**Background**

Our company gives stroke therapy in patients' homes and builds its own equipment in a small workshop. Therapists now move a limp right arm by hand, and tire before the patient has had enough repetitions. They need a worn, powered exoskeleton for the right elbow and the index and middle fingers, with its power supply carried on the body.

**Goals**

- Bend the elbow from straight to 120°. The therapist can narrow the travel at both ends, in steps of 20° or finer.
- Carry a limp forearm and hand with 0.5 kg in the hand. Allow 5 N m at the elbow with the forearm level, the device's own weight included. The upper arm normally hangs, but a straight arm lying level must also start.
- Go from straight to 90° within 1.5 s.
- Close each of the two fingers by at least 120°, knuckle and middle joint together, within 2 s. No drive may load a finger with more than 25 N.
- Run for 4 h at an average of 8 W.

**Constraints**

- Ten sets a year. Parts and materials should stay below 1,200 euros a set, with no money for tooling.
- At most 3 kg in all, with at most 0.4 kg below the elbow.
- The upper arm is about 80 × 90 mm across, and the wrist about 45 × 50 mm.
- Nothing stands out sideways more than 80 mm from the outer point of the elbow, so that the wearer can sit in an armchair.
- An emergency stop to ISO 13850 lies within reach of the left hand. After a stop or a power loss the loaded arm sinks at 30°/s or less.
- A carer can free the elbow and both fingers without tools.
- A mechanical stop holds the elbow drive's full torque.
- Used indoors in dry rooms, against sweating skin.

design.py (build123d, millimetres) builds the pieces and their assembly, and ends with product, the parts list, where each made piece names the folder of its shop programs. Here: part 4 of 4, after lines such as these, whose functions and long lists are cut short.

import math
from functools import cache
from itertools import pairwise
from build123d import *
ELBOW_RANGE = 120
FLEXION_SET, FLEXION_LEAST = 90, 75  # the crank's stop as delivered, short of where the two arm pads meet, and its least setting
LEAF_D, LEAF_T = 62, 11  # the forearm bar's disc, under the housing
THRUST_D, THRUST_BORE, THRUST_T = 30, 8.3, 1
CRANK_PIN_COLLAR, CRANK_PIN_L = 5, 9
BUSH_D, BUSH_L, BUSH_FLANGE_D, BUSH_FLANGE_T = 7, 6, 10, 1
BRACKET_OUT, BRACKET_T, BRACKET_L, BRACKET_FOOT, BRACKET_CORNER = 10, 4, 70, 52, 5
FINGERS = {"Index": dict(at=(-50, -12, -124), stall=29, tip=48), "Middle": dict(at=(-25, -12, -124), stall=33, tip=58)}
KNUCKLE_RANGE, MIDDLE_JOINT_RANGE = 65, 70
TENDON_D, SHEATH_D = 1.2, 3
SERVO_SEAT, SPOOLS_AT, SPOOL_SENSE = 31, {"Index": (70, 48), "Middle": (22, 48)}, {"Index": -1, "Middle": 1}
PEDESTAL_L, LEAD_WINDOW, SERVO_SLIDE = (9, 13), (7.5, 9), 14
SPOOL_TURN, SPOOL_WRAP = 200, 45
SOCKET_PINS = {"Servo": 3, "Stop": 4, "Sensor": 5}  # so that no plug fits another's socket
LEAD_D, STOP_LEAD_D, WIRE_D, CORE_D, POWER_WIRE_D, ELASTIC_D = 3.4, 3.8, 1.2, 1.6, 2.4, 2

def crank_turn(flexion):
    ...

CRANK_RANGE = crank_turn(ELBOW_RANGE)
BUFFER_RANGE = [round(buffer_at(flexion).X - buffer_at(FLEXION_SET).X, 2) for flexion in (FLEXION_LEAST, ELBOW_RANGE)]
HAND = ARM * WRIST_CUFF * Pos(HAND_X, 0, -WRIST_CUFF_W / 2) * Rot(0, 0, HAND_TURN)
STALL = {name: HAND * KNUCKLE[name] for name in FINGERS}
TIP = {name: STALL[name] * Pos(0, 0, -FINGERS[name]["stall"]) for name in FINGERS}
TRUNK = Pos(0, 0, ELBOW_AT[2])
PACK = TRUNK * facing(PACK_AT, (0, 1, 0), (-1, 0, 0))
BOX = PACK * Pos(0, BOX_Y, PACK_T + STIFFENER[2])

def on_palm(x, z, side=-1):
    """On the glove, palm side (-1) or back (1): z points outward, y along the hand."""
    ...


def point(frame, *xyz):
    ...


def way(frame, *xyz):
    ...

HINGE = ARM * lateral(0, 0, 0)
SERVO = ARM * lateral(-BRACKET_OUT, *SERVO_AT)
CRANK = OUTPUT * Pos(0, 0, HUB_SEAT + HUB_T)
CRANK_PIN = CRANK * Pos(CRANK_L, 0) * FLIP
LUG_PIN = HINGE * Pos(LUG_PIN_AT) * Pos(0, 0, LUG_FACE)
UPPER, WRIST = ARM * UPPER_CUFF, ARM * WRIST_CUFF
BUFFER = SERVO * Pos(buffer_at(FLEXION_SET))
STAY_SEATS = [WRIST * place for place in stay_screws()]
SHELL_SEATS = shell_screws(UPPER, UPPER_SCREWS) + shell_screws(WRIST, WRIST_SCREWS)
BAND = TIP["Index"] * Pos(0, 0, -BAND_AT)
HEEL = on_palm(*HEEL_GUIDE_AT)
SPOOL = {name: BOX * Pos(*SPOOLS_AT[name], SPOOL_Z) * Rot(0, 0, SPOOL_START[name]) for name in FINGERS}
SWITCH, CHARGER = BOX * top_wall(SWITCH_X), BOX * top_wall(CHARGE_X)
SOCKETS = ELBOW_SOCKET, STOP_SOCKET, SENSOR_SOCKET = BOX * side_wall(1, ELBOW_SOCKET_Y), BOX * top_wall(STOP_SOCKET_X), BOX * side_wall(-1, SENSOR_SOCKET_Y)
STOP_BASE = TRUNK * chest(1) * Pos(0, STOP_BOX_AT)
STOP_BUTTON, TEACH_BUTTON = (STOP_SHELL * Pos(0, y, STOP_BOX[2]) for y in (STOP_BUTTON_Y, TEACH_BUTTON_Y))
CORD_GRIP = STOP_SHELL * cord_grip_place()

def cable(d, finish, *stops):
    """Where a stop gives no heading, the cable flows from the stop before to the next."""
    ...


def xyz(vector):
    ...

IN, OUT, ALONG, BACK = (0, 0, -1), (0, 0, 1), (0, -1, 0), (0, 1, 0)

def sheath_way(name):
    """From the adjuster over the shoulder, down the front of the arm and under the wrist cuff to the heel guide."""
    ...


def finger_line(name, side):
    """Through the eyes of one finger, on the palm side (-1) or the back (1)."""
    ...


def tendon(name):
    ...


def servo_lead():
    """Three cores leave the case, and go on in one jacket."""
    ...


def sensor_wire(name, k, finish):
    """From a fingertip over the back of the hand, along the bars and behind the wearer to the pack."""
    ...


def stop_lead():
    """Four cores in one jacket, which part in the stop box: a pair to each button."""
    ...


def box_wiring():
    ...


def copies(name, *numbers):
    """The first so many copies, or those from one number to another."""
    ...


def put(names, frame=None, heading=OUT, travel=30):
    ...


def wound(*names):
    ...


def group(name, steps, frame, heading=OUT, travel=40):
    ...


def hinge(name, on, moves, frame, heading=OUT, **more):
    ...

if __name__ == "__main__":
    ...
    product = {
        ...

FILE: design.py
        "joints": [
            hinge("crank stop", "frame", "crank stop", BUFFER * Pos(0, 0, -BRACKET_T / 2), (1, 0, 0), type="slide", range=BUFFER_RANGE, holds_by=["Buffer washer-3", "Motor bracket-1"]),
            hinge("crank", "frame", "crank", SERVO, range=[0, round(CRANK_RANGE, 1)], after={"crank stop": BUFFER_RANGE[1]}),
            hinge("crank pin", "crank", "rod", CRANK_PIN * Pos(0, 0, CRANK_PIN_COLLAR + BUSH_L / 2), IN),
            # The stop screws end the hinge's own travel, and are moved in for a wearer who can't straighten the arm or bend it to 75 deg
            hinge("elbow", "frame", "forearm", HINGE * Pos(0, 0, THRUST_T + LEAF_T / 2), range=[0, ELBOW_RANGE]),
            *[joint for name in FINGERS for finger in [name.lower()] for joint in (
                hinge(f"{finger} spool", "frame", f"{finger} spool", SPOOL[name], (0, 0, -SPOOL_SENSE[name]), range=[0, SPOOL_TURN]),
                hinge(f"{finger} knuckle", "forearm", f"{finger} stall", STALL[name], (-1, 0, 0), range=[0, KNUCKLE_RANGE], flexes=f"{name} stall-1"),
                hinge(f"{finger} middle joint", f"{finger} stall", f"{finger} tip", TIP[name], (-1, 0, 0), range=[0, MIDDLE_JOINT_RANGE], flexes=f"{name} tip-1"))],
            hinge("emergency stop", "frame", "stop button", STOP_BUTTON, IN, type="slide", range=[0, 4], holds_by=["Emergency stop button-1", "Emergency stop body-1"]),
            hinge("teach", "frame", "teach button", TEACH_BUTTON, IN, type="slide", range=[0, 1.5], holds_by=["Teach button cap-1", "Teach button body-1"]),
        ],
        "loops": [{"between": ["rod", "forearm"], "at": xyz(point(LUG_PIN, 0, 0, BUSH_L / 2)), "axis": xyz(way(LUG_PIN))}],
        "stops": [{"joint": "crank", "at": round(CRANK_RANGE, 1), "between": ["Motor hub-1", "Buffer-1"]},
                  *[{"joint": "elbow", "at": angle, "between": ["Forearm bar-1", stop]} for angle, stop in zip((0, ELBOW_RANGE), copies("Stop screw", 2))],
                  *[{"joint": f"{name.lower()} spool", "at": angle, "between": [f"Line screw-{n}", "Spool guard-1"]} for n, name in enumerate(FINGERS, 1) for angle in (0, SPOOL_TURN)]],
        "couples": [{"follows": f"{name.lower()} {joint}", "drive": f"{name.lower()} spool", "ratio": angle / SPOOL_TURN, "cable": True}
                    for name in FINGERS for joint, angle in (("knuckle", KNUCKLE_RANGE), ("middle joint", MIDDLE_JOINT_RANGE))],
        # A limp forearm, the brace and the payload put 5.0 N m on the level elbow. With the upper arm hanging, that asks 5.5 N m of the crank at worst (near 85 deg), and 4.3 rms over the stroke;
        # a straight arm that lies level asks 8.1 N m to start, and less than the rated 6.5 from 20 deg on.
        # The elbow servo's motor gives 6.2 mN m an ampere and has 1.8 ohm, or 5.3 N m an ampere behind 1250:1 at 68%: it is rated at 1.23 A, limited to 1.7 A, and turns 66 deg a second under its rated load.
        # Its winding loses 2.7 W at that load, 2.0 W holding the level forearm and 1.2 W over a cycle: 23, 17 and 10 K on the case alone.
        # 15 N of tendon at a finger is 27 N ahead of its sheath, or 0.43 N m at the spool. The disc springs' 127 N let the clutch slip at 0.4 N m, which is 14 N at the finger, and 25 N if the sheath loses nothing.
        "drives": [{"joint": "crank", "by": ["Elbow servo case-1", "Elbow servo output-1"], "rated": 6.5, "peak": 9, "speed": 60},
                   *[{"joint": f"{name.lower()} spool", "by": [f"Finger servo case-{n}", f"Finger servo output-{n}"], "rated": 0.4, "peak": 0.4, "speed": 150} for n, name in enumerate(FINGERS, 1)]],
        "tools": [{"on": "Glove-1", "at": xyz(on_palm(-20, -75).position), "payload_kg": 0.5}],
        # Supply rails, all from the 11.1 V battery (8 A) through the XT30 plug J1, the 7.5 A fuse F1 and the main switch on J2:
        #   motors, 11.1 V, laid out for 5.5 A, behind the 16 A changeover relay K1, whose 12 V coil hangs on the emergency stop's closed contact; the controller reads this rail, and so finds a stuck contact;
        #   6 V 5 A from the step-down converter U2 on the motor rail; 5 V 0.1 A for the controller from the regulator U1.
        # Elbow servo with its own driver and absolute encoder, 1.7 A at its limit: motor rail, 4 A fuse F4, shunt R1, J4, servo socket, three-core lead, tied to the upper bar.
        #   The third core is a two-way serial line: the servo wakes without torque and reports its angle, and every move starts from there.
        # When K1 drops (stop button, main switch, flat battery) it lays the motor rail on 1 ohm, so that the elbow's motor brakes and the loaded arm sinks at about 20 deg a second.
        # Finger servos with their own drivers and potentiometers, 2.2 A each at stall: 6 V, shunts R2 and R3, J5 and J6, three wires each.
        # Force sensors, which tell when a fingertip touches something: 5 V and two analogue inputs, J7, sensor socket, two wires each, tied to both bars.
        # Emergency stop and teach button: J8, stop socket, four-core lead over the left shoulder, a pair to each button.
        # Charger, 12.6 V 1.5 A: charge socket, J3, the 3 A fuse F2, the clamp D7 and the blocking diode D6, ahead of the main switch; while it is plugged in, Q2 keeps K1 off.
        #   The pack's own protection board reads its thermistor. There is no fan.
        # A spool takes in 56 mm of tendon: 35 close the index finger and 42 the middle, and the rest goes into sheath and glove or slips in the clutch.
        # Cords and tendons are knotted behind their end guides, and each tendon goes on from its spool's groove to the clamping washer
        "cables": [
            *[line for name in FINGERS for line in (cable(SHEATH_D, "#c9ccd2 plastic", *sheath_way(name)), tendon(name), cable(ELASTIC_D, "black rubber", *finger_line(name, 1)))],
            *servo_lead(), *stop_lead(), *box_wiring(),
            *[sensor_wire(name, k, f"{colour} plastic") for k, (name, colour) in enumerate((("Index", "yellow"), ("Index", "green"), ("Middle", "yellow"), ("Middle", "black")))],
        ],
        "order": [
            put("Upper bar-1"), put(copies("Plate insert", 3) + copies("Bar insert", 4), HINGE), put(copies("Bar insert", 5, 6), SHELL_SEATS[0]), put("Hinge pin-1", HINGE, IN, 50),
            *[put(name, HINGE) for name in ("Stop plate-1", copies("Plate screw", 3), copies("Stop screw", 2), "Thrust washer-1")],
            *group("forearm bar", [put("Forearm bar-1"), put(["Hinge bush-1", "Lug bush-1", *copies("Housing insert", 2)], HINGE), put(copies("Bar insert", 7, 8), SHELL_SEATS[2])], HINGE),
            *[put(name, HINGE) for name in ("Thrust washer-2", "Hinge washer-1", "Hinge nut-1", "Hinge housing-1", copies("Housing screw", 2), "Motor bracket-1", copies("Bar screw", 4))],
            put(["Elbow servo case-1", "Elbow servo output-1"], SERVO, BACK, 45), put(copies("Ear screw", 4), SERVO), put(copies("Ear nut", 4), SERVO, IN, 10), put("Motor hub-1", SERVO),
            *[put(name, SERVO, OUT, 40) for name in ("Buffer washer-2", "Buffer spacer-1", "Buffer-1", "Buffer washer-1", "Buffer screw-1")], *[put(name, SERVO, IN, 12) for name in ("Buffer washer-3", "Buffer nut-1")],
            *group("rod", [put("Rod-1"), put("Eye bush-1", CRANK_PIN), put("Eye bush-2", LUG_PIN)], HINGE), put(["Release pin-1", "Release ring-1"], LUG_PIN),
            *group("crank", [put("Crank-1"), put("Crank pin-1", CRANK_PIN), put("Pin washer-1", CRANK), put("Pin nut-1", CRANK)], CRANK),
            put([*copies("Hub screw", 5), "Centre screw-1"], CRANK), put("E-clip-1", CRANK_PIN, (-1, 0, 0), 12),
            put("Upper shell-1", SHELL_SEATS[0]), put(copies("Bar screw", 5, 6), SHELL_SEATS[0]), put("Wrist shell-1", SHELL_SEATS[2]), put(copies("Bar screw", 7, 8), SHELL_SEATS[2]),
            *wound("Upper cuff-1", "Upper binding-1"), put("Closer patch-1", UPPER, ALONG), *wound("Upper closer-1", *copies("Arm strap", 2), *copies("Arm pad", 2)),
            put("Upper liner-1", UPPER, OUT, 100), put("Wrist liner-1", WRIST, IN, 100),
            *group("glove", [put(["Glove-1", "Index stall-1", "Index tip-1", "Middle stall-1", "Middle tip-1"]), {"put": ["Thimble-1"], "along": "Middle tip-1"},
                             {"group": "palm stay", "steps": [put("Palm stay-1"), put(copies("Stay insert", 2), STAY_SEATS[0])]},
                             {"put": ["@palm stay"], "path": [xyz(way(STAY_SEATS[0], 0, 0, -6)), xyz(way(HAND, 2, 10, 0)), xyz(way(HAND, 0, 0, 140))]},
                             put("Heel guide-1", HEEL), put(copies("Palm guide", 2), HAND, ALONG), put(copies("Palm guide", 3, 4), HAND, BACK),
                             put(["Finger guide-1", "Finger guide-3", "Finger guide-5", *copies("Force sensor", 2)], STALL["Index"], ALONG),
                             put(["Finger guide-2", "Finger guide-4", "Finger guide-6"], STALL["Index"], BACK), put("Fingertip band-1", BAND, IN, 50)], WRIST, IN, 60),
            put(copies("Stay screw", 2), STAY_SEATS[0]), *wound("Wrist cuff-1", "Wrist binding-1", "Wrist flap-1", "Flap binding-1", "Wrist closer-1"),
            put(copies("Ferrule", 2), HEEL, OUT, 15),
            put(["Backpack-1", "Zip slider-1", "Left shoulder pad-1", "Right shoulder pad-1", *copies("Buckle tab", 2), *copies("Buckle", 2), *copies("Strap tail", 2), "Left webbing-1", "Right webbing-1"], TRUNK, (1, 0, 0), 100),
            *group("stiffener", [put("Stiffener-1"), put(copies("Floor insert", 4), BOX)], BOX, OUT, 100),
            *group("drive box", [
                put("Chassis-1"), put(copies("Chassis insert", 20), BOX, OUT, 80), put(copies("Adjuster insert", 2), BOX, BACK),
                *[{"put": [f"Finger servo case-{n}", f"Finger servo output-{n}"], "path": [xyz(way(BOX, -SPOOL_SENSE[name] * SERVO_SLIDE, 0, 0)), xyz(way(BOX, 0, 0, 80))]} for n, name in enumerate(FINGERS, 1)],
                *[put(names, BOX, OUT, 80) for names in (
                    copies("Servo screw", 8), copies("Clutch hub", 2), copies("Horn screw", 4), copies("Spool", 2),
                    *(copies(piece, 4)[k::2] for piece, k in (("Clutch washer", 0), ("Disc spring", 0), ("Disc spring", 1), ("Clutch washer", 1))), copies("Clutch nut", 2),
                    copies("Line washer", 2), copies("Line screw", 2), "Spool guard-1", copies("Guard screw", 2), "Controller board-1", copies("Board screw", 4), "Battery-1")],
                *group("battery clamp", [put("Battery clamp-1"), put("Battery pad-1", BOX, IN)], BOX, OUT, 50), put(copies("Clamp screw", 2), BOX, OUT, 50),
                *group("index adjuster", [put("Adjuster-1"), put("Adjuster nut-1", BOX, ALONG)], BOX, BACK), *group("middle adjuster", [put("Adjuster-2"), put("Adjuster nut-2", BOX, ALONG)], BOX, BACK),
                put(["Main switch-1", "Main switch rocker-1"], SWITCH), put("Charge socket-1", CHARGER), put("Socket nut-4", CHARGER, IN, 22),
                *[step for frame, name, nut in zip(SOCKETS, SOCKET_PINS, copies("Socket nut", 3)) for step in (put(f"{name} socket-1", frame, IN, 15), put(nut, frame), put(f"{name} plug-1", frame))],
                put(copies("Ferrule", 3, 4), BOX, BACK)], BOX, OUT, 100),
            put(copies("Floor washer", 4), BOX, OUT, 80), put(copies("Floor screw", 4), BOX, OUT, 80), put("Lid-1", BOX), put(copies("Lid screw", 4), BOX), put("Backpack flap-1", PACK),
            *group("stop box base", [put("Stop box base-1"), put(copies("Stop box insert", 2), STOP_BASE)], STOP_BASE), *wound("Stop box strap-1"),
            *group("stop box", [put("Stop box-1"), put(["Emergency stop body-1", "Emergency stop button-1"], STOP_BASE, OUT, 45), put("Emergency stop nut-1", STOP_BASE, IN, 45),
                                put(["Teach button body-1", "Teach button cap-1"], STOP_BASE), put("Teach button nut-1", STOP_BASE, IN, 45), put("Cord grip-1", CORD_GRIP)], STOP_BASE),
            put(copies("Stop box screw", 2), STOP_BASE, OUT, 50), {"put": copies("Cable tie", 4), "in_place": "tied"},
        ],
        "show": [{"move": {"index spool": SPOOL_TURN, "middle spool": SPOOL_TURN}, "seconds": 1.4}, {"move": {"crank": math.floor(crank_turn(FLEXION_SET)) - 2}, "seconds": 1.7},
                 {"move": {"crank": 0}, "seconds": 1.7}, {"move": {"index spool": 0, "middle spool": 0}, "seconds": 1.4}],
        "carries": [{"on": ["Wrist shell-1"], "newtons": 20}],  # the wearer's forearm and hand
        "spec": {
            "grams": 2600,
            "volts": 11.1, "watts": 8, "run_hours": 4, "loads": [{"joint": "crank", "newton_metres": 9}],
            "work": [{"drive": "crank", "by": "motor", "out": "elbow", "travel": ELBOW_RANGE, "newtons": 4970, "rated": 6500}],
        },
    }
